We supply a big packaging-machine builder, and for their next model they want a compact double-acting pneumatic cylinder, 50 mm bore and 85 mm stroke, to push and pull a carton gate. They'll take about 20,000 a year in this bore, across several strokes. The mix gets reshuffled at every round of yearly price talks, so a new stroke should change as few pieces as possible. The 85 must never come out short, and no more than 1 mm long at 6 bar.

It runs at 6 bar and has to stand 10, between -20 and 80 °C. The gate weighs 5 kg, moves at up to 500 mm/s and is carried by the rod tip, with its centre right there and the cylinder lying flat. There are no outside stops, so the cylinder must catch it at both ends. Something else keeps the gate from turning. The body has to fit in 75 mm wide by 80 mm high by 145 mm long, rod end not counted, and the whole thing should stay under 1.5 kg.

Their machine fixes the connections. At both ends they want four M8 mounting threads on a 50 mm square, and on some machines they run M6 bolts right through at the same places. There's a 6 mm locating pin, 4 mm deep, at the centre of the rear face. Air comes in through two G1/8 fittings on one side. The gate takes an M12 x 1.25 male rod thread with a lock nut. The other three sides must accept their slide-in position switches, which need a T-slot with a 5 mm mouth, 6.5 mm inside and 5 mm deep, and trip at about 2.8 mT. The switches have to read both end positions. Ports should arrive closed against dirt, and the fitter should be able to open them with bare fingers.

# The design

The bore settles the forces. Its area is π/4 × 50² = 1,963 mm², so air pushes with 1,178 N at 6 bar and 1,963 N at 10 bar. Seal friction may take a tenth, which leaves about 1,060 N pushing and, with the rod's section taken off, 950 N pulling. The gate adds two loads of its own. Its weight, 49 N, hangs on the rod tip. Its energy at 500 mm/s is ½ × 5 × 0.5² = 0.63 J, or about 0.66 J with the rod and piston, and it must be absorbed while the air is still pushing.

**Two fastenings on one 50 mm square**

The corners are the first problem. The machine wants M8 threads on a 50 mm square, and around a 50 mm bore those corners are also the only roomy place for the screws that hold the caps. Moving the cap screws to the flat sides would put them among the switch slots. Tie rods through the corners would block the M6 through-bolts unless each was bored along its whole length.

So I make the cap screws hollow, four at each end, each with an M8 thread inside and a 6.8 mm core that passes an M6 bolt. An M10 x 1.25 shank has a root of 8.47 mm, which leaves 0.23 mm of wall round an M8 thread. M12 x 1.25 leaves 1.23 mm, so M12 it is. At 15 N m a screw pulls about 15/(0.2 × 0.012) = 6.3 kN. Over the 36 mm² between the M12 root and the M8 thread that is 175 MPa. An M8 mounting bolt at the usual 25 N m pulls 25/(0.2 × 0.008) = 15.6 kN through it, about 435 MPa; class 8.8 yields at 640 MPa. At 10 bar the air pushes on the cap out to the 56.4 mm edge of its seal groove, which gives 2.5 kN, or 0.63 kN per screw. A hard stop of 10 kN puts 2.5 kN on each, still below its 6.3 kN of clamping.

The 16 mm heads just fit inside the outline: from a screw's centre to the rounded corner is 8.2 mm. Their 16.6 mm pockets therefore break out through the corners, and I cut them open there. At 160,000 a year, cold heading in boron steel suits these screws.

**Barrel and caps**

The barrel is an aluminium extrusion, 68 mm wide, with six switch slots and four screw channels in the die. A steel barrel of this section would weigh about 1.65 kg alone and would shield the switches from the piston. The channels are 10.8 mm, the tapping size for M12 x 1.25, so the tap needs no drilling first. The barrel's thinnest wall under pressure, between a slot and the counterbore at each end, is 3.3 mm; at 10 bar it sees roughly 1 × 26/3.3 = 8 MPa, and 6063-T6 yields at 170 MPa or more. A port strip raises one side to 37 mm from the axis and gives the G1/8 threads depth. The bore is honed to H8 and anodised.

Each cap is 14.5 mm thick and has a 2 mm spigot in a 52 mm counterbore. An O-ring in a face groove seals on the barrel's end, so it never has to pass an edge. I consider die casting for 40,000 caps a year. But spigot, groove and bores would need machining anyway, and pores would leak at 10 bar. Caps sawn from 6061 profile already have the outline. The front one has its spigot, bush seat and seal groove turned in one clamping, which keeps the rod in line with the bore.

Air enters the port and turns through two crossed 4 mm drillings. At 500 mm/s it moves through them at 0.5 × 1,963/12.6 = 78 m/s. At 6 bar that costs about ½ × 8.3 × 78² Pa = 0.25 bar per bend, which is acceptable.

**Stopping 5 kg in under a millimetre**

Air cushions would stop the gate softly, but the front cap's length is already filled by wiper, seal and bush. Two 10 mm cushions would bring the 131 mm body to 151 mm, over the limit. I use a polyurethane ring in each face of the piston instead, 4 mm thick and standing 1.4 mm proud. I estimate that it gives 0.55 mm at 20 °C and 0.85 mm at 80 °C, so metal should not meet metal. The mean force is then (0.66 J + 1,963 N × 0.55 mm)/0.55 mm = 3.2 kN. The peak may reach 8 kN, or 10 kN in the cold. Notches across the ring let air reach the space inside it. Without them, air would start on only the area outside the ring's 33.4 mm face, 1,087 mm².

The piston is a 10 mm rim with a 5 mm hub behind it. Hub and nut dip into the rear cap at the end of the stroke. Kept out of the cap, they would lengthen the barrel by 10.5 mm and leave 3.5 mm of the permitted length.

**Holding the rod straight at full stroke**

With the rod right out, the bush's middle is 128 mm from the tip and only 13.4 mm from the middle of the piston's guide band. The gate's weight then puts 49 × 128/13.4 = 470 N on the band and about 520 N on the bush. This is why the band sits at the rear of the rim, behind the seal. In front of the seal the distance would be 9.4 mm and the band's load 670 N. The pressures are 520/(16 × 10) = 3.2 MPa on a PTFE-lined bush and 2.8 MPa on an acetal band. Turning the band inside and out in one clamping holds its 1.475 mm wall, which sets the play.

The rod is 420 stainless, ground to 15.95 mm h6, which leaves 0.04 to 0.12 mm of play in the fitted bush. It ends in the M12 thread, with 13 mm spanner flats. An M10 x 1 flange nut clamps the piston against its shoulder. At 35 N m that is about 17.5 kN on 95 mm² of aluminium, or 184 MPa. I estimate up to 240 MPa at a hard stop, which is close to the yield of 6061-T6. An O-ring under the piston closes the leak along the rod.

A bought rubber-ferrite ring on the hub works the switches. With the rod in, its middle is 1.3 mm short of the barrel's end, so the slots run on through the caps; otherwise a switch could not reach it. Rod seal, piston seal, bush, O-rings and nuts are bought too. There are no cables, and hoses and throttles belong to the machine.

**Putting it together**

The piston gets its magnet, band, seal and front buffer, then goes on the rod with the small O-ring, nut and rear buffer. Before the nut goes on, the rod's thread is wiped free of the O-ring's grease and given medium-strength threadlocker. This group slides into the greased barrel from the front, where a cone from 51.8 mm closes the seal and band. The front cap follows with its bush and seal fitted. Its screws are tightened with the rod right out, which centres the bush. The rear cap comes last. There are no dowels, so a flat plate has to line up the slots. For service, four screws free either cap. Label, lock nut and two moulded pull-tab plugs finish it.

**What holds, and what goes on the bench**

- Bore 50 mm: met.
- Stroke 85 mm, +1/-0: to be tested. Travel between buffer contacts is 85.2 mm; buffer give at 6 bar and moulding spread use the rest. Thick buffers would shorten it, so their thickness still needs a tolerance.
- Body: met, 68.1 x 71 x 131 mm with the label, within 75 x 80 x 145 mm.
- Mass under 1.5 kg: met. The pieces add up to about 1.28 kg (barrel 570 g, caps 260 g, screws 160 g, rod group 290 g), which I enter as nominal; the first units must be weighed.
- 10 bar: met for the barrel wall and cap screws; leakage to be tested.
- 5 kg at 500 mm/s, both ends: to be tested. The buffer forces are estimates, and so is the stress on the piston's seat. In the cold I expect about 9 kN of clamping left in the piston nut against a pull of 8 kN, which is a thin margin. Working loose, the nut would set rod and gate free, so threadlocker secures it, though that adds no clamping. The clamping it gets from 35 N m with threadlocker on the thread has to be measured, and the joint must outlast repeated hard stops at -20 °C. For more margin, a hardened washer has to go under the rod's shoulder, so that the nut can be tightened harder; it isn't in the model yet.
- Gate's weight on the tip: at 500 mm/s the acetal band sees 2.8 × 0.5 = 1.4 MPa m/s near full stroke, too much for continuous running. Its heat and wear have to be worked out from the gate's cycle rate, which the buyer must give, and then tested. The short guide length is the price of the short body, and anything above 49 N needs an outside guide. With every size at its worst limit the band bears 0.007 mm too late; the rod has to be ground 0.01 mm smaller to cure that.
- -20 to 80 °C: to be tested, above all buffers and seals.
- M8 threads, M6 through-bolts, rear pin, G1/8 ports on one side, M12 x 1.25 rod end: met.
- Switches: the slots fit. I estimate 4.4 to 5.0 mT in them, and 3.3 mT with a weak hot magnet, so 2.8 mT is to be tested with the real switch.
- New strokes: met; only barrel and rod change. Each 10 mm more adds 37 N to the band's load, so longer ones need that sum again.
- Closed ports, opened by hand: plugs provided, pull force to be tested.

design.py (build123d, millimetres) builds the pieces and their assembly, and ends with product, the parts list, where each made piece names the folder of its shop programs. Its other words: bodies: what moves as one, the first standing still; joins: how the copies of a body hold; joints: a tree, each at 0 in the pose drawn; flexible: thin and springy; stops: copies that meet at the end of a range; order: each copy with the way it comes from, and how far; show: about six seconds of the product at work; beside: lies by the product; yearly: how many are made in a year; spec: the ratings, loads, sizes and flows of such a product; drives: what moves each axis; tools: tool points with their payload; tolerances: datums, sizes and fits that matter, by piece.

FILE: design.py
"""Compact double-acting air cylinder: bore 50, stroke 85, male rod thread, elastic buffers, magnetic piston."""
import math

from build123d import *


# Profile of barrel and caps
WIDTH = 68
HEIGHT = 71
LENGTH = 131
CORNER_R = 11
STRIP_TOP = 33
STRIP_FOOT = 35
STRIP_R = 0.8
PROFILE_EDGE_R = 0.3
SLOT_PITCH = 14
SLOT_MOUTH = 5  # T-slot for standard cylinder switches
SLOT_WIDTH = 6.5
SLOT_DEPTH = 5
SLOT_LIP = 1.2
AXIS_Z = WIDTH / 2
PORT_FACE = HEIGHT - AXIS_Z

# Working sizes
BORE = 50  # H8, honed
STROKE = 85
TRAVEL = STROKE + 0.2  # with the buffers' give at working pressure, keeps the stroke within +1/-0
ROD_OUT = 52
WORKING_BAR = 6
MOST_BAR = 10
PAYLOAD_KG = 5
EDGE = 0.3
LEAD_L, LEAD_ANGLE = 0.6, 30  # lead-in for seals and the bush
LEAD_SLOPE = math.tan(math.radians(LEAD_ANGLE))
LEAD = LEAD_L * LEAD_SLOPE
PILOT_D = 52  # H7 counterbore in each end of the barrel, which centres the cap

# Collar screws
SCREW_SQUARE = 50
HEAD_D = 16
HEAD_H = 8.7
HEAD_EDGE = 0.5
SOCKET_AF = 10  # twelve points, for an ISO 2936 hexagon key
SOCKET_PLAY = 0.1
SOCKET_DEPTH = 5.5
SOCKET_SINK_D, SOCKET_SINK_ANGLE = 12.7, 120
SCREW_D, SCREW_PITCH = 12, 1.25  # M12 x 1.25
SCREW_L = 21
SCREW_THREAD_L = 17.5
SCREW_POINT = 0.8
MOUNT_D, MOUNT_PITCH = 8, 1.25  # M8 mounting thread, ISO 261
MOUNT_CORE = 6.8  # passes an M6 bolt through the whole cylinder
MOUNT_THREAD_L = 12

# Caps
CAP_T = 14.5
POCKET_D = 16.6
POCKET_DEPTH = 9
POCKET_OPEN = 22.5  # from the middle to where a pocket opens through its corner
SCREW_HOLE_D = 12.5
SPIGOT_D = PILOT_D - 0.05  # within f7
SPIGOT_L = 2
CAP_RING_ID, CAP_RING_CORD = 53, 1.5
GLAND_ID, GLAND_OD, GLAND_DEPTH = 52.2, 56.4, 1.15  # face groove; squeezes the cap's O-ring 16 to 30 %
CAP_L = CAP_T + SPIGOT_L
PORT_AT = 8
PORT_D, PORT_PITCH = 9.73, 0.907  # G1/8, ISO 228-1
PORT_THREAD_L = 8
PORT_CORE = 8.8
PORT_CORE_L = 10
PORT_SINK_D = 10.8
AIR_D = 4
AIR_R = 20
AIR_PAST = 2  # each drilling runs on past the other's middle
DRILL_POINT = 118
WIPER_HOLE_D = 19.5
WIPER_LIP = 1.2
ROD_SEAL_OD, ROD_SEAL_H = 22, 5.3
LIP_T, LIP_PRELOAD = 0.6, 0.2
ROD_SEAL_GROOVE_W = 4.5
THROAT_D = 16.6
BUSH_OD, BUSH_WALL, BUSH_L = 18, 1, 10  # ISO 3547 wrapped bush; in its H7 seat the bore is 15.99 to 16.06
BUSH_OVERSIZE = 0.04  # as sold
BUSH_AT = CAP_L - BUSH_L
HUB_ROOM_D = 48
NUT_ROOM_D, NUT_ROOM_DEPTH = 22.5, 10.5
CENTRING_D, CENTRING_L = 6, 4  # H9
CENTRING_DRILL_D, CENTRING_DRILL_L = 5.8, 4.6

# Barrel
BARREL_L = LENGTH - 2 * CAP_T
MOUTH_D = 51.8  # the cone into the bore begins wider than the fitted piston seal
BORE_FROM = SPIGOT_L + (MOUTH_D - BORE) / 2 / LEAD_SLOPE
CHANNEL_D = 10.8
BARREL_THREAD_L = 18

# Piston
PISTON_D = 49.2
RIM_L = 10
HUB_D, HUB_L = 43, 5  # carries the magnet, and enters the rear cap
PISTON_L = RIM_L + HUB_L
LAND = 0.95
SEAL_ID, SEAL_W, SEAL_GROOVE_W = 41, 2.5, 3
SEAL_WAIST, SEAL_SQUEEZE = 1.8, 0.6
BAND_ID, BAND_W, BAND_GROOVE_W = 47, 4, 4.15
BAND_OD = BORE - 0.05  # bears on the bore before the rod can cock in its bush
BAND_GAP = 2
MAGNET_OD, MAGNET_ID, MAGNET_W, MAGNET_GROOVE_W = 47, 39, 4, 4.15  # about 5 mT in the slots, for switches that trip at 2.8
SEAL_AT = LAND + SEAL_GROOVE_W / 2
BAND_AT = 2 * LAND + SEAL_GROOVE_W + BAND_GROOVE_W / 2
MAGNET_AT = RIM_L + MAGNET_GROOVE_W / 2
BUFFER_OD, BUFFER_ID, BUFFER_T = 35, 24, 4  # 95 Shore A; under 0.66 J and 10 bar it gives about 0.55 at 20 C and 0.85 at 80 C
BUFFER_FACE_OD, BUFFER_FACE_ID = 33.4, 24.6  # the taper leaves it room to bulge
BUFFER_R = (BUFFER_OD + BUFFER_ID) / 4
BUFFER_BEAD, BUFFER_BEAD_W = 0.4, 1.1
VENTS, VENT_W, VENT_DEPTH = 4, 3, 1
BUFFER_PROUD = (BARREL_L - 2 * SPIGOT_L - RIM_L - TRAVEL) / 2
RECESS = BUFFER_T - BUFFER_PROUD
UNDERCUT_D, UNDERCUT_W = BUFFER_OD + 1, 1.3
WEB = 7  # clamped between the rod's shoulder and the nut

# Rod
ROD_D = 16
ROD_GROUND_D = ROD_D - 0.05  # h6; 0.04 to 0.12 of play in the fitted bush
SHOULDER_OUT = 7.5
ROD_L = SHOULDER_OUT + CAP_L + TRAVEL + BUFFER_T
NOSE_D, NOSE_L = 15.4, 6
NOSE_RAMP = 1
FLATS_AF, FLATS_L = 13, 4
FLATS_TURN = 40
TIP_D, TIP_PITCH, TIP_L = 12, 1.25, 24  # M12 x 1.25 rod end, ISO 4395
TIP_RELIEF_D, TIP_RELIEF_L = 10.4, 3
TIP_RELIEF_R = 0.6  # DIN 76's radius for this pitch
TIP_POINT = 0.9
STUB_D, STUB_PITCH, STUB_L = 10, 1, 17.5  # M10 x 1
STUB_SEAT_D = STUB_D - 0.02  # js7, in the piston's H7 bore
STUB_RELIEF_D, STUB_RELIEF_L, STUB_RELIEF_R = 8.6, 1.5, 0.5
STUB_RAMP = (STUB_SEAT_D - STUB_RELIEF_D) / 2 / LEAD_SLOPE
STUB_SEAT_L = WEB - STUB_RELIEF_L - STUB_RAMP
ROD_RING_ID, ROD_RING_CORD = 8, 1
ROD_GROOVE_D, ROD_GROOVE_W, ROD_GROOVE_AT = 8.5, 1.5, 2.75
STUB_POINT = 0.7
LOCK_NUT_AF, LOCK_NUT_T = 19, 6  # DIN 439
LOCK_NUT_AT = 6.5
LOCK_NUT_TURN = 48
PISTON_NUT_AF, PISTON_NUT_T = 15, 10  # DIN 6923
NUT_FLANGE_D, NUT_FLANGE_T = 21.8, 1.5

# Label
LABEL_T = 0.1
LABEL_L = 19
LABEL_FROM_END = 0.5
LABEL_TOP, LABEL_SIDE = 4, 3  # flat legs on either side of the corner

# Port plugs
PLUG_FLANGE_D, PLUG_FLANGE_T = 16.5, 1.2
PLUG_STEM_D, PLUG_HOLE_D, PLUG_H = 6.8, 4.4, 10
PLUG_FIN_D, PLUG_FIN_T = 9.4, 0.4  # thin fins that fold over the crests of a G1/8 thread
PLUG_FIN_RAMP = 0.1
PLUG_FINS_AT = (4.5, 7.5)
TAB_W, TAB_L, TAB_T = 12, 24, 1
TAB_WINDOW = 7
GRIP_W, GRIP_L, GRIP_T = 13, 3, 2
GRIP_CORNER_R, GRIP_EDGE_R = 1.3, 0.9
PLUG_PLACES = [((-66, -11, 0), -57), ((-74, -37.5, 0), 110)]
DRAFT = 1

ON_BASE = (Align.CENTER, Align.CENTER, Align.MIN)
SCREW_PLACES = [(x * SCREW_SQUARE / 2, y * SCREW_SQUARE / 2) for x, y in ((1, 1), (-1, 1), (-1, -1), (1, -1))]


def half_section(*points, plane=Plane.XZ):
    """The closed outline through (radius, height) points that a round feature is revolved from."""
    with BuildSketch(plane) as section:
        with BuildLine():
            Polyline(*points, close=True)
        make_face()
    return section.sketch


def drill_tip(d):
    return d / 2 / math.tan(math.radians(DRILL_POINT / 2))


def drilling(mouth, along, d, depth):
    """A blind hole with its drill point."""
    with BuildPart() as hole:
        revolve(half_section((0, 0), (d / 2, 0), (d / 2, depth), (0, depth + drill_tip(d))), Axis.Z)
    return Plane(mouth, z_dir=along) * hole.part


def body_outline():
    """Rounded square with the port strip on top."""
    with BuildSketch() as outline:
        RectangleRounded(WIDTH, WIDTH, CORNER_R)
        Polygon((STRIP_FOOT / 2, AXIS_Z), (STRIP_TOP / 2, PORT_FACE), (-STRIP_TOP / 2, PORT_FACE), (-STRIP_FOOT / 2, AXIS_Z), align=None)
        fillet(outline.vertices().filter_by(lambda v: abs(v.X) < STRIP_FOOT / 2 + 1), STRIP_R)
    return outline.sketch


def body_profile():
    """The outline with two switch slots in each side that has no port."""
    with BuildSketch() as profile:
        add(body_outline())
        with PolarLocations(WIDTH / 2 - SLOT_DEPTH, 3, start_angle=180, angular_range=270):
            with GridLocations(0, SLOT_PITCH, 1, 2):
                Rectangle(SLOT_DEPTH - SLOT_LIP, SLOT_WIDTH, align=(Align.MIN, Align.CENTER), mode=Mode.SUBTRACT)
                Rectangle(SLOT_DEPTH, SLOT_MOUTH, align=(Align.MIN, Align.CENTER), mode=Mode.SUBTRACT)
        fillet(profile.vertices().filter_by(lambda v: min(abs(v.X), abs(v.Y)) < SLOT_PITCH), PROFILE_EDGE_R)
    return profile.sketch


def head_pockets():
    """Pockets for the screw heads, open through the corners."""
    with BuildSketch() as pockets:
        with PolarLocations(0, 4):
            with Locations(SCREW_PLACES[0]):
                Circle(POCKET_D / 2)
            with Locations((POCKET_OPEN, POCKET_OPEN)):
                Rectangle(POCKET_D, POCKET_D, align=Align.MIN)
    return pockets.sketch


def make_barrel():
    with BuildPart() as barrel:
        extrude(body_profile(), BARREL_L)
        Cylinder(BORE / 2, BARREL_L, align=ON_BASE, mode=Mode.SUBTRACT)
        # At each end the cap's pilot, and behind it the cone that leads the piston in
        end = half_section((0, 0), (PILOT_D / 2 + EDGE, 0), (PILOT_D / 2, EDGE), (PILOT_D / 2, SPIGOT_L), (MOUTH_D / 2, SPIGOT_L), (BORE / 2, BORE_FROM), (0, BORE_FROM))
        revolve(end, Axis.Z, mode=Mode.SUBTRACT)
        revolve(end.mirror(Plane.XY.offset(BARREL_L / 2)), Axis.Z, mode=Mode.SUBTRACT)
        with Locations(*SCREW_PLACES):
            Cylinder(CHANNEL_D / 2, BARREL_L, align=ON_BASE, mode=Mode.SUBTRACT)
        with Locations(Plane((0, 0, 0), z_dir=(0, 0, -1)), Plane.XY.offset(BARREL_L)):
            with Locations(*SCREW_PLACES):
                CounterSinkHole(SCREW_D / 2, SCREW_D / 2 + EDGE, BARREL_THREAD_L, 90)
    return barrel.part


def cap_blank():
    """What both caps share. The outer face lies on z = 0 and the port opens toward +y."""
    with BuildPart() as cap:
        extrude(body_outline(), CAP_T)
        extrude(head_pockets(), POCKET_DEPTH, mode=Mode.SUBTRACT)
        # Broken edges round the outer face and its pockets, and at the seam with the barrel
        levels = cap.edges().group_by(Axis.Z)
        chamfer(levels[0] + levels[-1], EDGE)
        extrude(body_profile(), CAP_T, mode=Mode.INTERSECT)
        # Spigot, and round it the groove for the O-ring that seals on the barrel's end
        with Locations((0, 0, CAP_T)):
            Cylinder(SPIGOT_D / 2, SPIGOT_L, align=ON_BASE)
        chamfer(cap.edges().sort_by(Axis.Z)[-1], EDGE)
        with BuildSketch(Plane.XY.offset(CAP_T)):
            Circle(GLAND_OD / 2)
            Circle(GLAND_ID / 2, mode=Mode.SUBTRACT)
        extrude(amount=-GLAND_DEPTH, mode=Mode.SUBTRACT)
        with Locations(*SCREW_PLACES):
            Hole(SCREW_HOLE_D / 2)
        # Port, and the two drillings that join it to the chamber
        mouth = (0, PORT_FACE, PORT_AT)
        with Locations(Plane(mouth, z_dir=(0, 1, 0))):
            CounterSinkHole(PORT_D / 2, PORT_SINK_D / 2, PORT_THREAD_L, 90)
        add(drilling(mouth, (0, -1, 0), PORT_CORE, PORT_CORE_L), mode=Mode.SUBTRACT)
        add(drilling(mouth, (0, -1, 0), AIR_D, PORT_FACE - AIR_R + AIR_PAST), mode=Mode.SUBTRACT)
        add(drilling((0, AIR_R, CAP_L), (0, 0, -1), AIR_D, CAP_L - PORT_AT + AIR_PAST), mode=Mode.SUBTRACT)
    return cap.part


def make_front_cap():
    groove_end = WIPER_LIP + ROD_SEAL_GROOVE_W
    with BuildPart() as cap:
        add(cap_blank())
        # Wiper opening, seal groove, throat and bush seat
        revolve(half_section((0, 0), (WIPER_HOLE_D / 2 + EDGE, 0), (WIPER_HOLE_D / 2, EDGE), (WIPER_HOLE_D / 2, WIPER_LIP),
                             (ROD_SEAL_OD / 2, WIPER_LIP), (ROD_SEAL_OD / 2, groove_end), (THROAT_D / 2, groove_end), (THROAT_D / 2, BUSH_AT),
                             (BUSH_OD / 2, BUSH_AT), (BUSH_OD / 2, CAP_L - LEAD_L), (BUSH_OD / 2 + LEAD, CAP_L), (0, CAP_L)), Axis.Z, mode=Mode.SUBTRACT)
    return cap.part


def make_rear_cap():
    hub_floor, nut_floor = CAP_L - HUB_L, CAP_L - NUT_ROOM_DEPTH
    with BuildPart() as cap:
        add(cap_blank())
        # Room for the piston's hub and for its nut
        revolve(half_section((0, nut_floor), (NUT_ROOM_D / 2, nut_floor), (NUT_ROOM_D / 2, hub_floor - EDGE), (NUT_ROOM_D / 2 + EDGE, hub_floor),
                             (HUB_ROOM_D / 2, hub_floor), (HUB_ROOM_D / 2, CAP_L - EDGE), (HUB_ROOM_D / 2 + EDGE, CAP_L), (0, CAP_L)), Axis.Z, mode=Mode.SUBTRACT)
        # Centring hole
        with Locations(Plane((0, 0, 0), z_dir=(0, 0, -1))):
            CounterSinkHole(CENTRING_D / 2, CENTRING_D / 2 + EDGE, CENTRING_L, 90)
        Cylinder(CENTRING_DRILL_D / 2, CENTRING_DRILL_L, align=ON_BASE, mode=Mode.SUBTRACT)
    return cap.part


def socket_profile():
    with BuildSketch() as socket:
        for turn in (0, 30):
            RegularPolygon((SOCKET_AF + SOCKET_PLAY) / 2, 6, major_radius=False, rotation=turn)
    return socket.sketch


def make_collar_screw():
    """Hollow screw. The head bears on z = 0 and the shank points to -z."""
    with BuildPart() as screw:
        Cylinder(HEAD_D / 2, HEAD_H, align=ON_BASE)
        chamfer(screw.edges().filter_by(GeomType.CIRCLE), HEAD_EDGE)
        with Locations((0, 0, -SCREW_L)):
            Cylinder(SCREW_D / 2, SCREW_L, align=ON_BASE)
        chamfer(screw.edges().sort_by(Axis.Z)[0], SCREW_POINT)
        extrude(Plane.XY.offset(HEAD_H) * socket_profile(), -SOCKET_DEPTH, mode=Mode.SUBTRACT)
        with Locations((0, 0, HEAD_H)):
            CounterSinkHole(MOUNT_CORE / 2, SOCKET_SINK_D / 2, counter_sink_angle=SOCKET_SINK_ANGLE)
        with Locations((0, 0, HEAD_H - SOCKET_DEPTH)):
            CounterSinkHole(MOUNT_D / 2, MOUNT_D / 2 + EDGE, MOUNT_THREAD_L, 90)
    return screw.part


def make_piston_rod():
    """The piston's shoulder lies on z = 0 and the threaded tip points to +z."""
    r, tip = ROD_GROUND_D / 2, ROD_L + TIP_L
    with BuildPart() as rod:
        revolve(half_section((0, -STUB_L), (STUB_D / 2 - STUB_POINT, -STUB_L), (STUB_D / 2, STUB_POINT - STUB_L), (STUB_D / 2, -WEB),
                             (STUB_RELIEF_D / 2, -WEB), (STUB_RELIEF_D / 2, STUB_RELIEF_L - WEB), (STUB_SEAT_D / 2, -STUB_SEAT_L), (STUB_SEAT_D / 2, 0),
                             (r - EDGE, 0), (r, EDGE), (r, ROD_L - NOSE_L - NOSE_RAMP), (NOSE_D / 2, ROD_L - NOSE_L), (NOSE_D / 2, ROD_L - EDGE), (NOSE_D / 2 - EDGE, ROD_L),
                             (TIP_RELIEF_D / 2, ROD_L), (TIP_RELIEF_D / 2, ROD_L + TIP_RELIEF_L), (TIP_D / 2, ROD_L + TIP_RELIEF_L + TIP_POINT),
                             (TIP_D / 2, tip - TIP_POINT), (TIP_D / 2 - TIP_POINT, tip), (0, tip)), Axis.Z)
        fillet(rod.edges().filter_by(GeomType.CIRCLE).filter_by(lambda edge: math.isclose(edge.radius, STUB_RELIEF_D / 2) and edge.arc_center.Z > STUB_POINT - STUB_L), STUB_RELIEF_R)
        fillet(rod.edges().filter_by(GeomType.CIRCLE).filter_by(lambda edge: math.isclose(edge.radius, TIP_RELIEF_D / 2)), TIP_RELIEF_R)
        # Groove for the O-ring that parts the two chambers
        with BuildSketch(Plane.XZ):
            with Locations((ROD_GROOVE_D / 2, -ROD_GROOVE_AT)):
                Rectangle(STUB_D - ROD_GROOVE_D, ROD_GROOVE_W, align=(Align.MIN, Align.CENTER))
        revolve(axis=Axis.Z, mode=Mode.SUBTRACT)
        # Spanner flats
        with BuildSketch(Plane.XY.offset(ROD_L)):
            with PolarLocations(FLATS_AF / 2, 2, start_angle=90):
                Rectangle(ROD_D, ROD_D, align=(Align.MIN, Align.CENTER))
        extrude(amount=-FLATS_L, mode=Mode.SUBTRACT)
    return rod.part


def make_piston():
    """The rod's side lies on z = 0."""
    with BuildPart() as piston:
        Cylinder(PISTON_D / 2, RIM_L, align=ON_BASE)
        chamfer(piston.edges().filter_by(GeomType.CIRCLE), EDGE)
        Cylinder(HUB_D / 2, PISTON_L, align=ON_BASE)
        chamfer(piston.edges().sort_by(Axis.Z)[-1], EDGE)
        # Grooves for the seal, the guide band and the magnet, side by side
        with BuildSketch(Plane.XZ):
            for d, at, w in ((SEAL_ID, SEAL_AT, SEAL_GROOVE_W), (BAND_ID, BAND_AT, BAND_GROOVE_W), (MAGNET_ID, MAGNET_AT, MAGNET_GROOVE_W)):
                with Locations((d / 2, at)):
                    Rectangle(BORE - d, w, align=(Align.MIN, Align.CENTER))
        revolve(axis=Axis.Z, mode=Mode.SUBTRACT)
        # An undercut recess for a buffer in each face
        recess = half_section((0, 0), (BUFFER_OD / 2 + EDGE, 0), (BUFFER_OD / 2, EDGE), (BUFFER_OD / 2, RECESS - UNDERCUT_W),
                              (UNDERCUT_D / 2, RECESS - UNDERCUT_W), (UNDERCUT_D / 2, RECESS), (0, RECESS))
        revolve(recess, Axis.Z, mode=Mode.SUBTRACT)
        revolve(recess.mirror(Plane.XY.offset(PISTON_L / 2)), Axis.Z, mode=Mode.SUBTRACT)
        # Rod seat with a lead-in for the O-ring, and a counterbore that sinks the nut's flange below the buffer
        nut_seat, floor = RECESS + WEB, PISTON_L - RECESS
        revolve(half_section((0, RECESS), (STUB_D / 2 + LEAD, RECESS), (STUB_D / 2, RECESS + LEAD_L), (STUB_D / 2, nut_seat), (NUT_ROOM_D / 2, nut_seat),
                             (NUT_ROOM_D / 2, floor - EDGE), (NUT_ROOM_D / 2 + EDGE, floor), (0, floor)), Axis.Z, mode=Mode.SUBTRACT)
    return piston.part


def make_buffer():
    r = BUFFER_OD / 2
    with BuildPart() as buffer:
        revolve(half_section((BUFFER_ID / 2, 0), (r, 0), (r + BUFFER_BEAD, BUFFER_BEAD_W / 2), (r + BUFFER_BEAD, BUFFER_BEAD_W), (r, BUFFER_BEAD_W),
                             (BUFFER_FACE_OD / 2, BUFFER_T), (BUFFER_FACE_ID / 2, BUFFER_T)), Axis.Z)
        # Vents let air reach the whole piston face at the end of the stroke
        with BuildSketch(Plane.XY.offset(BUFFER_T)):
            with PolarLocations(BUFFER_R, VENTS, start_angle=45):
                Rectangle(BUFFER_OD - BUFFER_ID, VENT_W)
        extrude(amount=-VENT_DEPTH, mode=Mode.SUBTRACT)
    return buffer.part


def make_guide_band():
    with BuildPart() as band:
        Cylinder(BAND_OD / 2, BAND_W, align=ON_BASE)
        chamfer(band.edges().filter_by(GeomType.CIRCLE), EDGE)
        Hole(BAND_ID / 2)
        # Slit, so that it springs over the piston's rim
        Box(BAND_OD, BAND_GAP, BAND_W, align=(Align.MAX, Align.CENTER, Align.MIN), mode=Mode.SUBTRACT)
    return band.part


def make_port_plug():
    """Shipping plug, lying on its flange with the pull tab along +x."""
    r = PLUG_STEM_D / 2
    with BuildPart() as plug:
        with BuildSketch():
            Rectangle(TAB_L - GRIP_L / 2, TAB_W, align=(Align.MIN, Align.CENTER))
            Rectangle(TAB_L, TAB_WINDOW, align=(Align.MIN, Align.CENTER), mode=Mode.SUBTRACT)
        extrude(amount=TAB_T)
        with BuildSketch():
            with Locations((TAB_L - GRIP_L / 2, 0)):
                RectangleRounded(GRIP_L, GRIP_W, GRIP_CORNER_R)
        extrude(amount=GRIP_T, taper=DRAFT)
        fillet(plug.edges().group_by(Axis.Z)[-1], GRIP_EDGE_R)
        with BuildSketch():
            Circle(PLUG_FLANGE_D / 2)
        extrude(amount=PLUG_FLANGE_T, taper=DRAFT)
        Cylinder(r, PLUG_H, align=ON_BASE)
        fillet(plug.edges(Select.NEW), EDGE)
        chamfer(plug.edges().sort_by(Axis.Z)[-1], EDGE)
        for z in PLUG_FINS_AT:
            revolve(half_section((0, z), (PLUG_FIN_D / 2, z), (PLUG_FIN_D / 2, z + PLUG_FIN_T), (r, z + PLUG_FIN_T + PLUG_FIN_RAMP), (0, z + PLUG_FIN_T + PLUG_FIN_RAMP)), Axis.Z)
        floor = PLUG_HOLE_D / 2 - (PLUG_H - TAB_T) * math.tan(math.radians(DRAFT))
        revolve(half_section((0, TAB_T), (floor, TAB_T), (PLUG_HOLE_D / 2, PLUG_H), (0, PLUG_H)), Axis.Z, mode=Mode.SUBTRACT)
    return plug.part


def make_label():
    """Film wrapped round a corner whose centre line is the z axis."""
    with BuildPart() as label:
        with BuildSketch():
            Circle(CORNER_R + LABEL_T)
            Circle(CORNER_R, mode=Mode.SUBTRACT)
            Rectangle(WIDTH, WIDTH, align=Align.MIN, mode=Mode.INTERSECT)
            with Locations((0, CORNER_R)):
                Rectangle(LABEL_TOP, LABEL_T, align=(Align.MAX, Align.MIN))
            with Locations((CORNER_R, 0)):
                Rectangle(LABEL_T, LABEL_SIDE, align=(Align.MIN, Align.MAX))
        extrude(amount=LABEL_L)
    return label.part


def make_rod_seal():
    """The wiper lies at the cap's face, z = 0; the two pressure lips open to +z and are drawn with their preload."""
    r, wiper, out = ROD_GROUND_D / 2, WIPER_HOLE_D / 2, ROD_SEAL_OD / 2
    heel, lips, relief = WIPER_LIP, ROD_SEAL_H - LIP_T, LIP_T / 2
    with BuildPart() as seal:
        revolve(half_section((r, 0), (r + LIP_T, 0), (wiper - LIP_T, heel / 2), (wiper, heel / 2), (wiper, heel), (out, heel),
                             (out + LIP_PRELOAD, lips), (out - LIP_T, ROD_SEAL_H), ((r + out) / 2, (heel + ROD_SEAL_H) / 2),
                             (r + LIP_T, ROD_SEAL_H), (r - LIP_PRELOAD, lips), (r + relief, 2 * heel), (r + relief, heel)), Axis.Z)
    return seal.part


def make_piston_seal():
    """Slim two-way seal: a bead on the groove's floor, a waist, and a bead on the bore."""
    height = (BORE - SEAL_ID) / 2 + SEAL_SQUEEZE
    with BuildPart() as seal:
        with BuildSketch(Plane.XZ):
            with Locations(((BORE + SEAL_ID) / 4, 0)):
                Rectangle(height - SEAL_W, SEAL_WAIST)
                with GridLocations(height - SEAL_W, 0, 2, 1):
                    Circle(SEAL_W / 2)
        revolve(axis=Axis.Z)
    return seal.part


def make_ring_magnet():
    with BuildPart() as magnet:
        Cylinder(MAGNET_OD / 2, MAGNET_W)
        Hole(MAGNET_ID / 2)
    return magnet.part


def make_rod_bush():
    """As sold; the seat closes it by its oversize, and the wall stays."""
    r = (BUSH_OD + BUSH_OVERSIZE) / 2
    with BuildPart() as bush:
        Cylinder(r, BUSH_L, align=ON_BASE)
        chamfer(bush.edges().filter_by(GeomType.CIRCLE), EDGE)
        Hole(r - BUSH_WALL)
    return bush.part


def o_ring(bore, cord):
    with BuildPart() as ring:
        Torus((bore + cord) / 2, cord / 2)
    return ring.part


def make_cap_o_ring():
    return o_ring(CAP_RING_ID, CAP_RING_CORD)


def make_rod_o_ring():
    return o_ring(ROD_RING_ID, ROD_RING_CORD)


def hexagon_nut(d, flats, thick):
    reach = thick / 2 / math.tan(math.radians(30))
    with BuildPart() as nut:
        with BuildSketch():
            RegularPolygon(flats / 2, 6, major_radius=False)
        extrude(amount=thick)
        r = flats / 2 - EDGE
        revolve(half_section((0, 0), (r, 0), (r + reach, thick / 2), (r, thick), (0, thick)), Axis.Z, mode=Mode.INTERSECT)
        Hole(d / 2)
    return nut.part


def make_lock_nut():
    return hexagon_nut(TIP_D, LOCK_NUT_AF, LOCK_NUT_T)


def make_piston_nut():
    with BuildPart() as nut:
        add(hexagon_nut(STUB_D, PISTON_NUT_AF, PISTON_NUT_T))
        revolve(half_section((STUB_D / 2, 0), (NUT_FLANGE_D / 2, 0), (NUT_FLANGE_D / 2, NUT_FLANGE_T), (PISTON_NUT_AF / 2 - EDGE, 2 * NUT_FLANGE_T),
                             (STUB_D / 2, 2 * NUT_FLANGE_T)), Axis.Z)
    return nut.part


def forward(y, x=0, up=0, turn=0):
    """A place beside the cylinder's axis, with the piece's z toward the rod's tip."""
    return Location((x, y, AXIS_Z + up), (90, 0, -turn))


def rearward(y, x=0, up=0):
    """The same, with the piece's z toward the rear cap."""
    return Location((x, y, AXIS_Z + up), (-90, 0, 180))


def force(bar):
    """Newtons with which air pushes the rod out."""
    return round(math.pi * BORE ** 2 / 4 * bar / 10)


PISTON_Y = CAP_L + BUFFER_PROUD + TRAVEL - ROD_OUT
SEAT_Y = PISTON_Y + RECESS
TIP_Y = SEAT_Y - ROD_L - TIP_L

if __name__ == "__main__":
    screw, buffer, cap_ring, plug = make_collar_screw(), make_buffer(), make_cap_o_ring(), make_port_plug()
    corner = WIDTH / 2 - CORNER_R
    assembly = Compound(children=[
        rearward(CAP_T) * make_barrel(),  # Barrel-1
        rearward(0) * make_front_cap(),  # Front cap-1
        forward(LENGTH) * make_rear_cap(),  # Rear cap-1
        *[forward(POCKET_DEPTH, x, up) * screw for x, up in SCREW_PLACES],  # Collar screw
        *[rearward(LENGTH - POCKET_DEPTH, x, up) * screw for x, up in SCREW_PLACES],  # Collar screw
        rearward(CAP_T - GLAND_DEPTH / 2) * cap_ring,  # Cap O-ring-1
        forward(LENGTH - CAP_T + GLAND_DEPTH / 2) * cap_ring,  # Cap O-ring-2
        rearward(0) * make_rod_seal(),  # Rod seal-1
        rearward(BUSH_AT) * make_rod_bush(),  # Rod bush-1
        forward(SEAT_Y, turn=FLATS_TURN) * make_piston_rod(),  # Piston rod-1
        rearward(PISTON_Y) * make_piston(),  # Piston-1
        rearward(SEAT_Y + ROD_GROOVE_AT) * make_rod_o_ring(),  # Rod O-ring-1
        rearward(SEAT_Y + WEB) * make_piston_nut(),  # Piston nut-1
        rearward(PISTON_Y + SEAL_AT) * make_piston_seal(),  # Piston seal-1
        rearward(PISTON_Y + MAGNET_AT) * make_ring_magnet(),  # Ring magnet-1
        rearward(PISTON_Y + BAND_AT - BAND_W / 2) * Rot(0, 0, -90) * make_guide_band(),  # Guide band-1
        forward(SEAT_Y) * buffer,  # Buffer-1
        rearward(PISTON_Y + PISTON_L - RECESS) * buffer,  # Buffer-2
        forward(SEAT_Y - ROD_L - LOCK_NUT_AT, turn=LOCK_NUT_TURN) * make_lock_nut(),  # Lock nut-1
        forward(LENGTH - CAP_T - LABEL_FROM_END, corner, corner) * make_label(),  # Label-1
        *[Location(at, (0, 0, turn)) * plug for at, turn in PLUG_PLACES],  # Port plug
    ])

FRONT, REAR = [0, -1, 0], [0, 1, 0]
CAP_DATUMS = [[0, AXIS_Z - 2, CAP_T], [SPIGOT_D / 2, 0, CAP_T + SPIGOT_L / 2]]
CAP_FITS = [{"at": CAP_DATUMS[1], "size": [-0.01, 0.02]},
            {"at": [(GLAND_ID + GLAND_OD) / 4, 0, CAP_T - GLAND_DEPTH], "place": 0.04, "ra": 1.6},
            {"at": [GLAND_OD / 2, 0, CAP_T - GLAND_DEPTH / 2], "size": "H11"},
            {"at": [GLAND_ID / 2, 0, CAP_T - GLAND_DEPTH / 2], "size": "h11"},
            {"at": [0, PORT_FACE - PORT_THREAD_L / 2, PORT_AT], "position": 0.2}]

product = {
    "name": "Compact pneumatic cylinder, double-acting, bore 50, stroke 85",
    "yearly": 20000,
    "pieces": {
        "Barrel": {"folder": "barrel", "material": "aluminium 6063-T6", "finish": "anodised aluminium",
                   "threads": [{"male": False, "d": SCREW_D, "pitch": SCREW_PITCH, "from": [x, y, a], "to": [x, y, b]}
                               for x, y in SCREW_PLACES for a, b in ((0, BARREL_THREAD_L), (BARREL_L, BARREL_L - BARREL_THREAD_L))]},
        **{name: {"folder": folder, "material": "aluminium 6061-T6", "finish": "anodised aluminium",
                  "threads": [{"male": False, "d": PORT_D, "pitch": PORT_PITCH, "from": [0, PORT_FACE, PORT_AT], "to": [0, PORT_FACE - PORT_THREAD_L, PORT_AT]}]}
           for name, folder in (("Front cap", "front_cap"), ("Rear cap", "rear_cap"))},
        "Collar screw": {"folder": "collar_screw", "material": "bolt steel 23MnB4", "finish": "zinc steel",
                         "threads": [{"male": True, "d": SCREW_D, "pitch": SCREW_PITCH, "from": [0, 0, SCREW_THREAD_L - SCREW_L], "to": [0, 0, -SCREW_L]},
                                     {"male": False, "d": MOUNT_D, "pitch": MOUNT_PITCH, "from": [0, 0, HEAD_H - SOCKET_DEPTH], "to": [0, 0, HEAD_H - SOCKET_DEPTH - MOUNT_THREAD_L]}]},
        "Piston rod": {"folder": "piston_rod", "material": "stainless steel 420", "finish": "polished stainless steel",
                       "threads": [{"male": True, "d": TIP_D, "pitch": TIP_PITCH, "from": [0, 0, ROD_L + TIP_RELIEF_L], "to": [0, 0, ROD_L + TIP_L]},
                                   {"male": True, "d": STUB_D, "pitch": STUB_PITCH, "from": [0, 0, -WEB], "to": [0, 0, -STUB_L]}]},
        "Piston": {"folder": "piston", "material": "aluminium 6061-T6", "finish": "aluminium"},
        "Guide band": {"folder": "guide_band", "material": "acetal (POM)", "finish": "white plastic", "flexible": True},
        "Buffer": {"folder": "buffer", "material": "TPU", "finish": "#d8c27a plastic"},
        "Port plug": {"folder": "port_plug", "material": "LDPE", "finish": "#e6ece8 plastic"},
        "Label": {"folder": "label", "material": "PET", "finish": "#d4d6d6 plastic", "flexible": True},
        # Both moving seals and the magnet have sizes usual for their kind, to be matched to the supplier's sheet
        "Rod seal": {"bought": "pneumatic rod seal with wiper 16 x 22 x 5.3, polyurethane lip ring, 16 bar", "material": "TPU", "finish": "#10261f rubber", "grams": 0.8},
        "Piston seal": {"bought": "pneumatic piston seal 50 x 41 x 2.5, double-acting, NBR, 12 bar", "material": "rubber NBR", "finish": "black rubber", "grams": 1.8},
        "Ring magnet": {"bought": f"flexible piston ring magnet {MAGNET_OD} x {MAGNET_ID} x {MAGNET_W}, rubber-bonded ferrite, Br 0.24 T, magnetised along", "material": "rubber NBR filled with ferrite", "finish": "#3b2f2a rubber", "grams": 7.8},
        "Rod bush": {"bought": "wrapped composite bush 16 x 18 x 10", "material": "mild steel strip with sintered bronze and PTFE lining", "finish": "tin-plated steel", "grams": 4},
        "Cap O-ring": {"bought": f"ORING {CAP_RING_ID}x{CAP_RING_CORD}", "material": "rubber NBR"},
        "Rod O-ring": {"bought": f"ORING {ROD_RING_ID}x{ROD_RING_CORD}", "material": "rubber NBR"},
        "Piston nut": {"bought": "flange nut M10 x 1, smooth, class 8, zinc plated, DIN 6923", "material": "steel, class 8", "finish": "zinc steel", "grams": 13,
                       "threads": [{"male": False, "d": STUB_D, "pitch": STUB_PITCH, "from": [0, 0, 0], "to": [0, 0, PISTON_NUT_T]}]},
        "Lock nut": {"bought": "thin hexagon nut DIN 439 M12 x 1.25, 19 across flats", "material": "steel", "finish": "zinc steel", "grams": 9,
                     "threads": [{"male": False, "d": TIP_D, "pitch": TIP_PITCH, "from": [0, 0, 0], "to": [0, 0, LOCK_NUT_T]}]},
    },
    # The lock nut rides with the rod, though it turns on its thread until it is jammed against the load
    "bodies": {
        "housing": ["Barrel-1"],
        "rod": ["Piston rod-1", "Piston-1", "Rod O-ring-1", "Piston nut-1", "Piston seal-1", "Ring magnet-1", "Guide band-1", "Buffer-1", "Buffer-2", "Lock nut-1"],
    },
    "joins": [["Rod bush-1", "Front cap-1", "press"], ["Buffer-1", "Piston-1", "snap"], ["Buffer-2", "Piston-1", "snap"], ["Label-1", "Barrel-1", "glue"],
              ["Piston nut-1", "Piston rod-1", "glue"]],  # threadlocker
    # Air drives the stroke; the round rod is free to spin.
    "joints": [{"name": "stroke", "type": "turn-slide", "on": "housing", "moves": "rod", "at": [0, BUSH_AT + BUSH_L / 2, AXIS_Z], "axis": FRONT, "range": [-ROD_OUT, TRAVEL - ROD_OUT]}],
    "stops": [{"joint": "stroke.slide", "at": TRAVEL - ROD_OUT, "between": ["Buffer-1", "Front cap-1"]},
              {"joint": "stroke.slide", "at": -ROD_OUT, "between": ["Buffer-2", "Rear cap-1"]}],
    # Supply: air of 0.8 to 10 bar from the host's 5/2 valve, at the two G1/8 ports. There is nothing electric.
    # The forces are those pushing out; pulling in, the rod's section takes a tenth off them
    "drives": [{"joint": "stroke.slide", "by": ["Barrel-1", "Piston-1"], "rated": force(WORKING_BAR), "peak": force(MOST_BAR), "speed": 500}],
    # The payload is the mass that the buffers stop from full speed; its weight is the most side load at full stroke
    "tools": [{"on": "Piston rod-1", "at": [0, TIP_Y, AXIS_Z], "payload_kg": PAYLOAD_KG}],
    # Bore, rod, bush, band and all seals are greased for life (lithium soap, NLGI 2); the grease keeps the caps' O-rings in their grooves.
    # The rod's thread for the piston nut is wiped free of grease and given medium-strength threadlocker; the nut is tightened to 35 N m.
    # The caps are tightened on a flat plate, which lines up the slots, and the front one with the rod right out, which centres its bush.
    "order": [
        {"put": ["Barrel-1"]},
        {"group": "piston", "steps": [
            {"put": ["Piston-1"]},
            {"put": ["Ring magnet-1"], "from": REAR, "travel": 15},
            {"put": ["Guide band-1"], "from": REAR, "travel": 15},
            {"put": ["Piston seal-1"], "from": FRONT, "travel": 15},
            {"put": ["Buffer-1"], "from": FRONT, "travel": 15}]},
        {"group": "piston and rod", "steps": [
            {"put": ["Piston rod-1"]},
            {"put": ["Rod O-ring-1"], "from": REAR, "travel": 20},
            {"put": ["@piston"], "from": REAR, "travel": 25},
            {"put": ["Piston nut-1"], "from": REAR, "travel": 15},
            {"put": ["Buffer-2"], "from": REAR, "travel": 15}]},
        {"put": ["@piston and rod"], "from": FRONT, "travel": 60},
        {"group": "front end", "steps": [
            {"put": ["Front cap-1"]},
            {"put": ["Rod bush-1"], "from": REAR, "travel": 20},
            {"put": ["Rod seal-1"], "from": FRONT, "travel": 15},
            {"put": ["Cap O-ring-1"], "from": REAR, "travel": 10}]},
        {"put": ["@front end"], "from": FRONT, "travel": 110},
        {"put": [f"Collar screw-{n}" for n in (1, 3, 2, 4)], "from": FRONT, "travel": 35},
        {"group": "rear end", "steps": [
            {"put": ["Rear cap-1"]},
            {"put": ["Cap O-ring-2"], "from": FRONT, "travel": 10}]},
        {"put": ["@rear end"], "from": REAR, "travel": 20},
        {"put": [f"Collar screw-{n}" for n in (5, 7, 6, 8)], "from": REAR, "travel": 35},
        {"put": ["Lock nut-1"], "from": FRONT, "travel": 25},
        {"put": ["Label-1"], "from": [1, 0, 1], "travel": 20},
        {"put": ["Port plug-1", "Port plug-2"], "from": [0, 0, 1], "travel": 20},
    ],
    "show": [{"move": {"stroke.slide": -ROD_OUT}, "seconds": 1}, {"move": {"stroke.slide": TRAVEL - ROD_OUT}, "seconds": 1.3},
             {"move": {"stroke.slide": -ROD_OUT}, "seconds": 1.3}, {"move": {"stroke.slide": TRAVEL - ROD_OUT}, "seconds": 1.3},
             {"move": {"stroke.slide": 0}, "seconds": 1}],
    "beside": ["Port plug-1", "Port plug-2"],
    # Sizes hold after anodising
    "tolerances": {
        "Barrel": {"general": "ISO 2768-mK", "datums": [[0, AXIS_Z - 2, 0], [BORE / 2, 0, BARREL_L / 2]],
                   "features": [{"at": [BORE / 2, 0, BARREL_L / 2], "size": "H8", "ra": 0.4},
                                *[{"at": [PILOT_D / 2, 0, z], "size": "H7", "position": 0.04} for z in (SPIGOT_L / 2, BARREL_L - SPIGOT_L / 2)],
                                *[{"at": [0, AXIS_Z - 2, z], "place": 0.05, "ra": 1.6} for z in (0, BARREL_L)]]},
        "Front cap": {"general": "ISO 2768-mK", "datums": CAP_DATUMS,
                      "features": [*CAP_FITS,
                                   {"at": [BUFFER_R, 0, CAP_L], "place": 0.05},
                                   {"at": [BUSH_OD / 2, 0, BUSH_AT + BUSH_L / 2], "size": "H7", "position": 0.02},
                                   {"at": [WIPER_HOLE_D / 2, 0, WIPER_LIP / 2], "size": "H11"},
                                   {"at": [ROD_SEAL_OD / 2, 0, WIPER_LIP + ROD_SEAL_GROOVE_W / 2], "size": "H10", "ra": 1.6}]},
        "Rear cap": {"general": "ISO 2768-mK", "datums": CAP_DATUMS,
                     "features": [*CAP_FITS,
                                  {"at": [BUFFER_R, 0, CAP_L - HUB_L], "place": 0.05},
                                  {"at": [CENTRING_D / 2, 0, CENTRING_L / 2], "size": "H9"}]},
        "Piston rod": {"general": "ISO 2768-mK", "datums": [[(ROD_D + STUB_D) / 4, 0, 0], [ROD_GROUND_D / 2, 0, ROD_L / 2]],
                       "features": [{"at": [ROD_GROUND_D / 2, 0, ROD_L / 2], "size": "h6", "ra": 0.4},
                                    *[{"at": [STUB_SEAT_D / 2, 0, z], "size": "js7", "position": 0.03} for z in (-LEAD_L, EDGE - STUB_SEAT_L)],
                                    {"at": [ROD_GROOVE_D / 2, 0, -ROD_GROOVE_AT], "size": "h9", "ra": 1.6}]},
        "Piston": {"general": "ISO 2768-fH", "datums": [[BUFFER_R, 0, RECESS], [STUB_D / 2, 0, RECESS + WEB / 2]],
                   "features": [{"at": [STUB_D / 2, 0, RECESS + WEB / 2], "size": "H7", "ra": 0.8},
                                {"at": [BAND_ID / 2, 0, BAND_AT], "size": "h7", "position": 0.02},
                                {"at": [SEAL_ID / 2, 0, SEAL_AT], "size": "h9", "ra": 1.6},
                                {"at": [MAGNET_ID / 2, 0, MAGNET_AT], "size": "js11"},
                                {"at": [PISTON_D / 2, 0, SEAL_AT + (SEAL_GROOVE_W + LAND) / 2], "size": "h10"},
                                {"at": [BUFFER_R, 0, PISTON_L - RECESS], "place": 0.05}]},
        # The band is gauged by its wall, which these sizes hold to 0.01 either way
        "Guide band": {"general": "ISO 2768-fH",
                       "features": [{"at": [d / 2, 0, BAND_W / 2], "size": [-0.01, 0.01]} for d in (BAND_ID, BAND_OD)]},
    },
    "spec": {
        "grams": 1280,
        "celsius": [-20, 80],
        "mates": [["Front cap-1", "G1/8"], ["Rear cap-1", "G1/8"], ["Piston rod-1", "M12x1.25"], ["Collar screw-1", "M8"]],
        "loads": [{"in": "Barrel-1", "bar": MOST_BAR}, {"on": "Piston rod-1", "newtons": force(MOST_BAR), "way": FRONT, "at": [0, TIP_Y, AXIS_Z]},
                  {"on": "Piston rod-1", "newtons": round(9.81 * PAYLOAD_KG), "way": [0, 0, -1], "at": [0, TIP_Y, AXIS_Z]}],
        "work": [{"drive": "stroke.slide", "by": "fluid", "out": "stroke.slide", "travel": STROKE, "newtons": round(0.9 * force(WORKING_BAR)), "rated": force(WORKING_BAR)}],  # seal friction takes up to a tenth
        "flows": [{"of": "air", "bar": MOST_BAR, "in": [0, port, HEIGHT - 2], "out": [0, chamber, AXIS_Z + AIR_R], "bore": AIR_D - 0.5}
                  for port, chamber in ((PORT_AT, CAP_L + AIR_D), (LENGTH - PORT_AT, LENGTH - CAP_L - AIR_D))],
    },
}
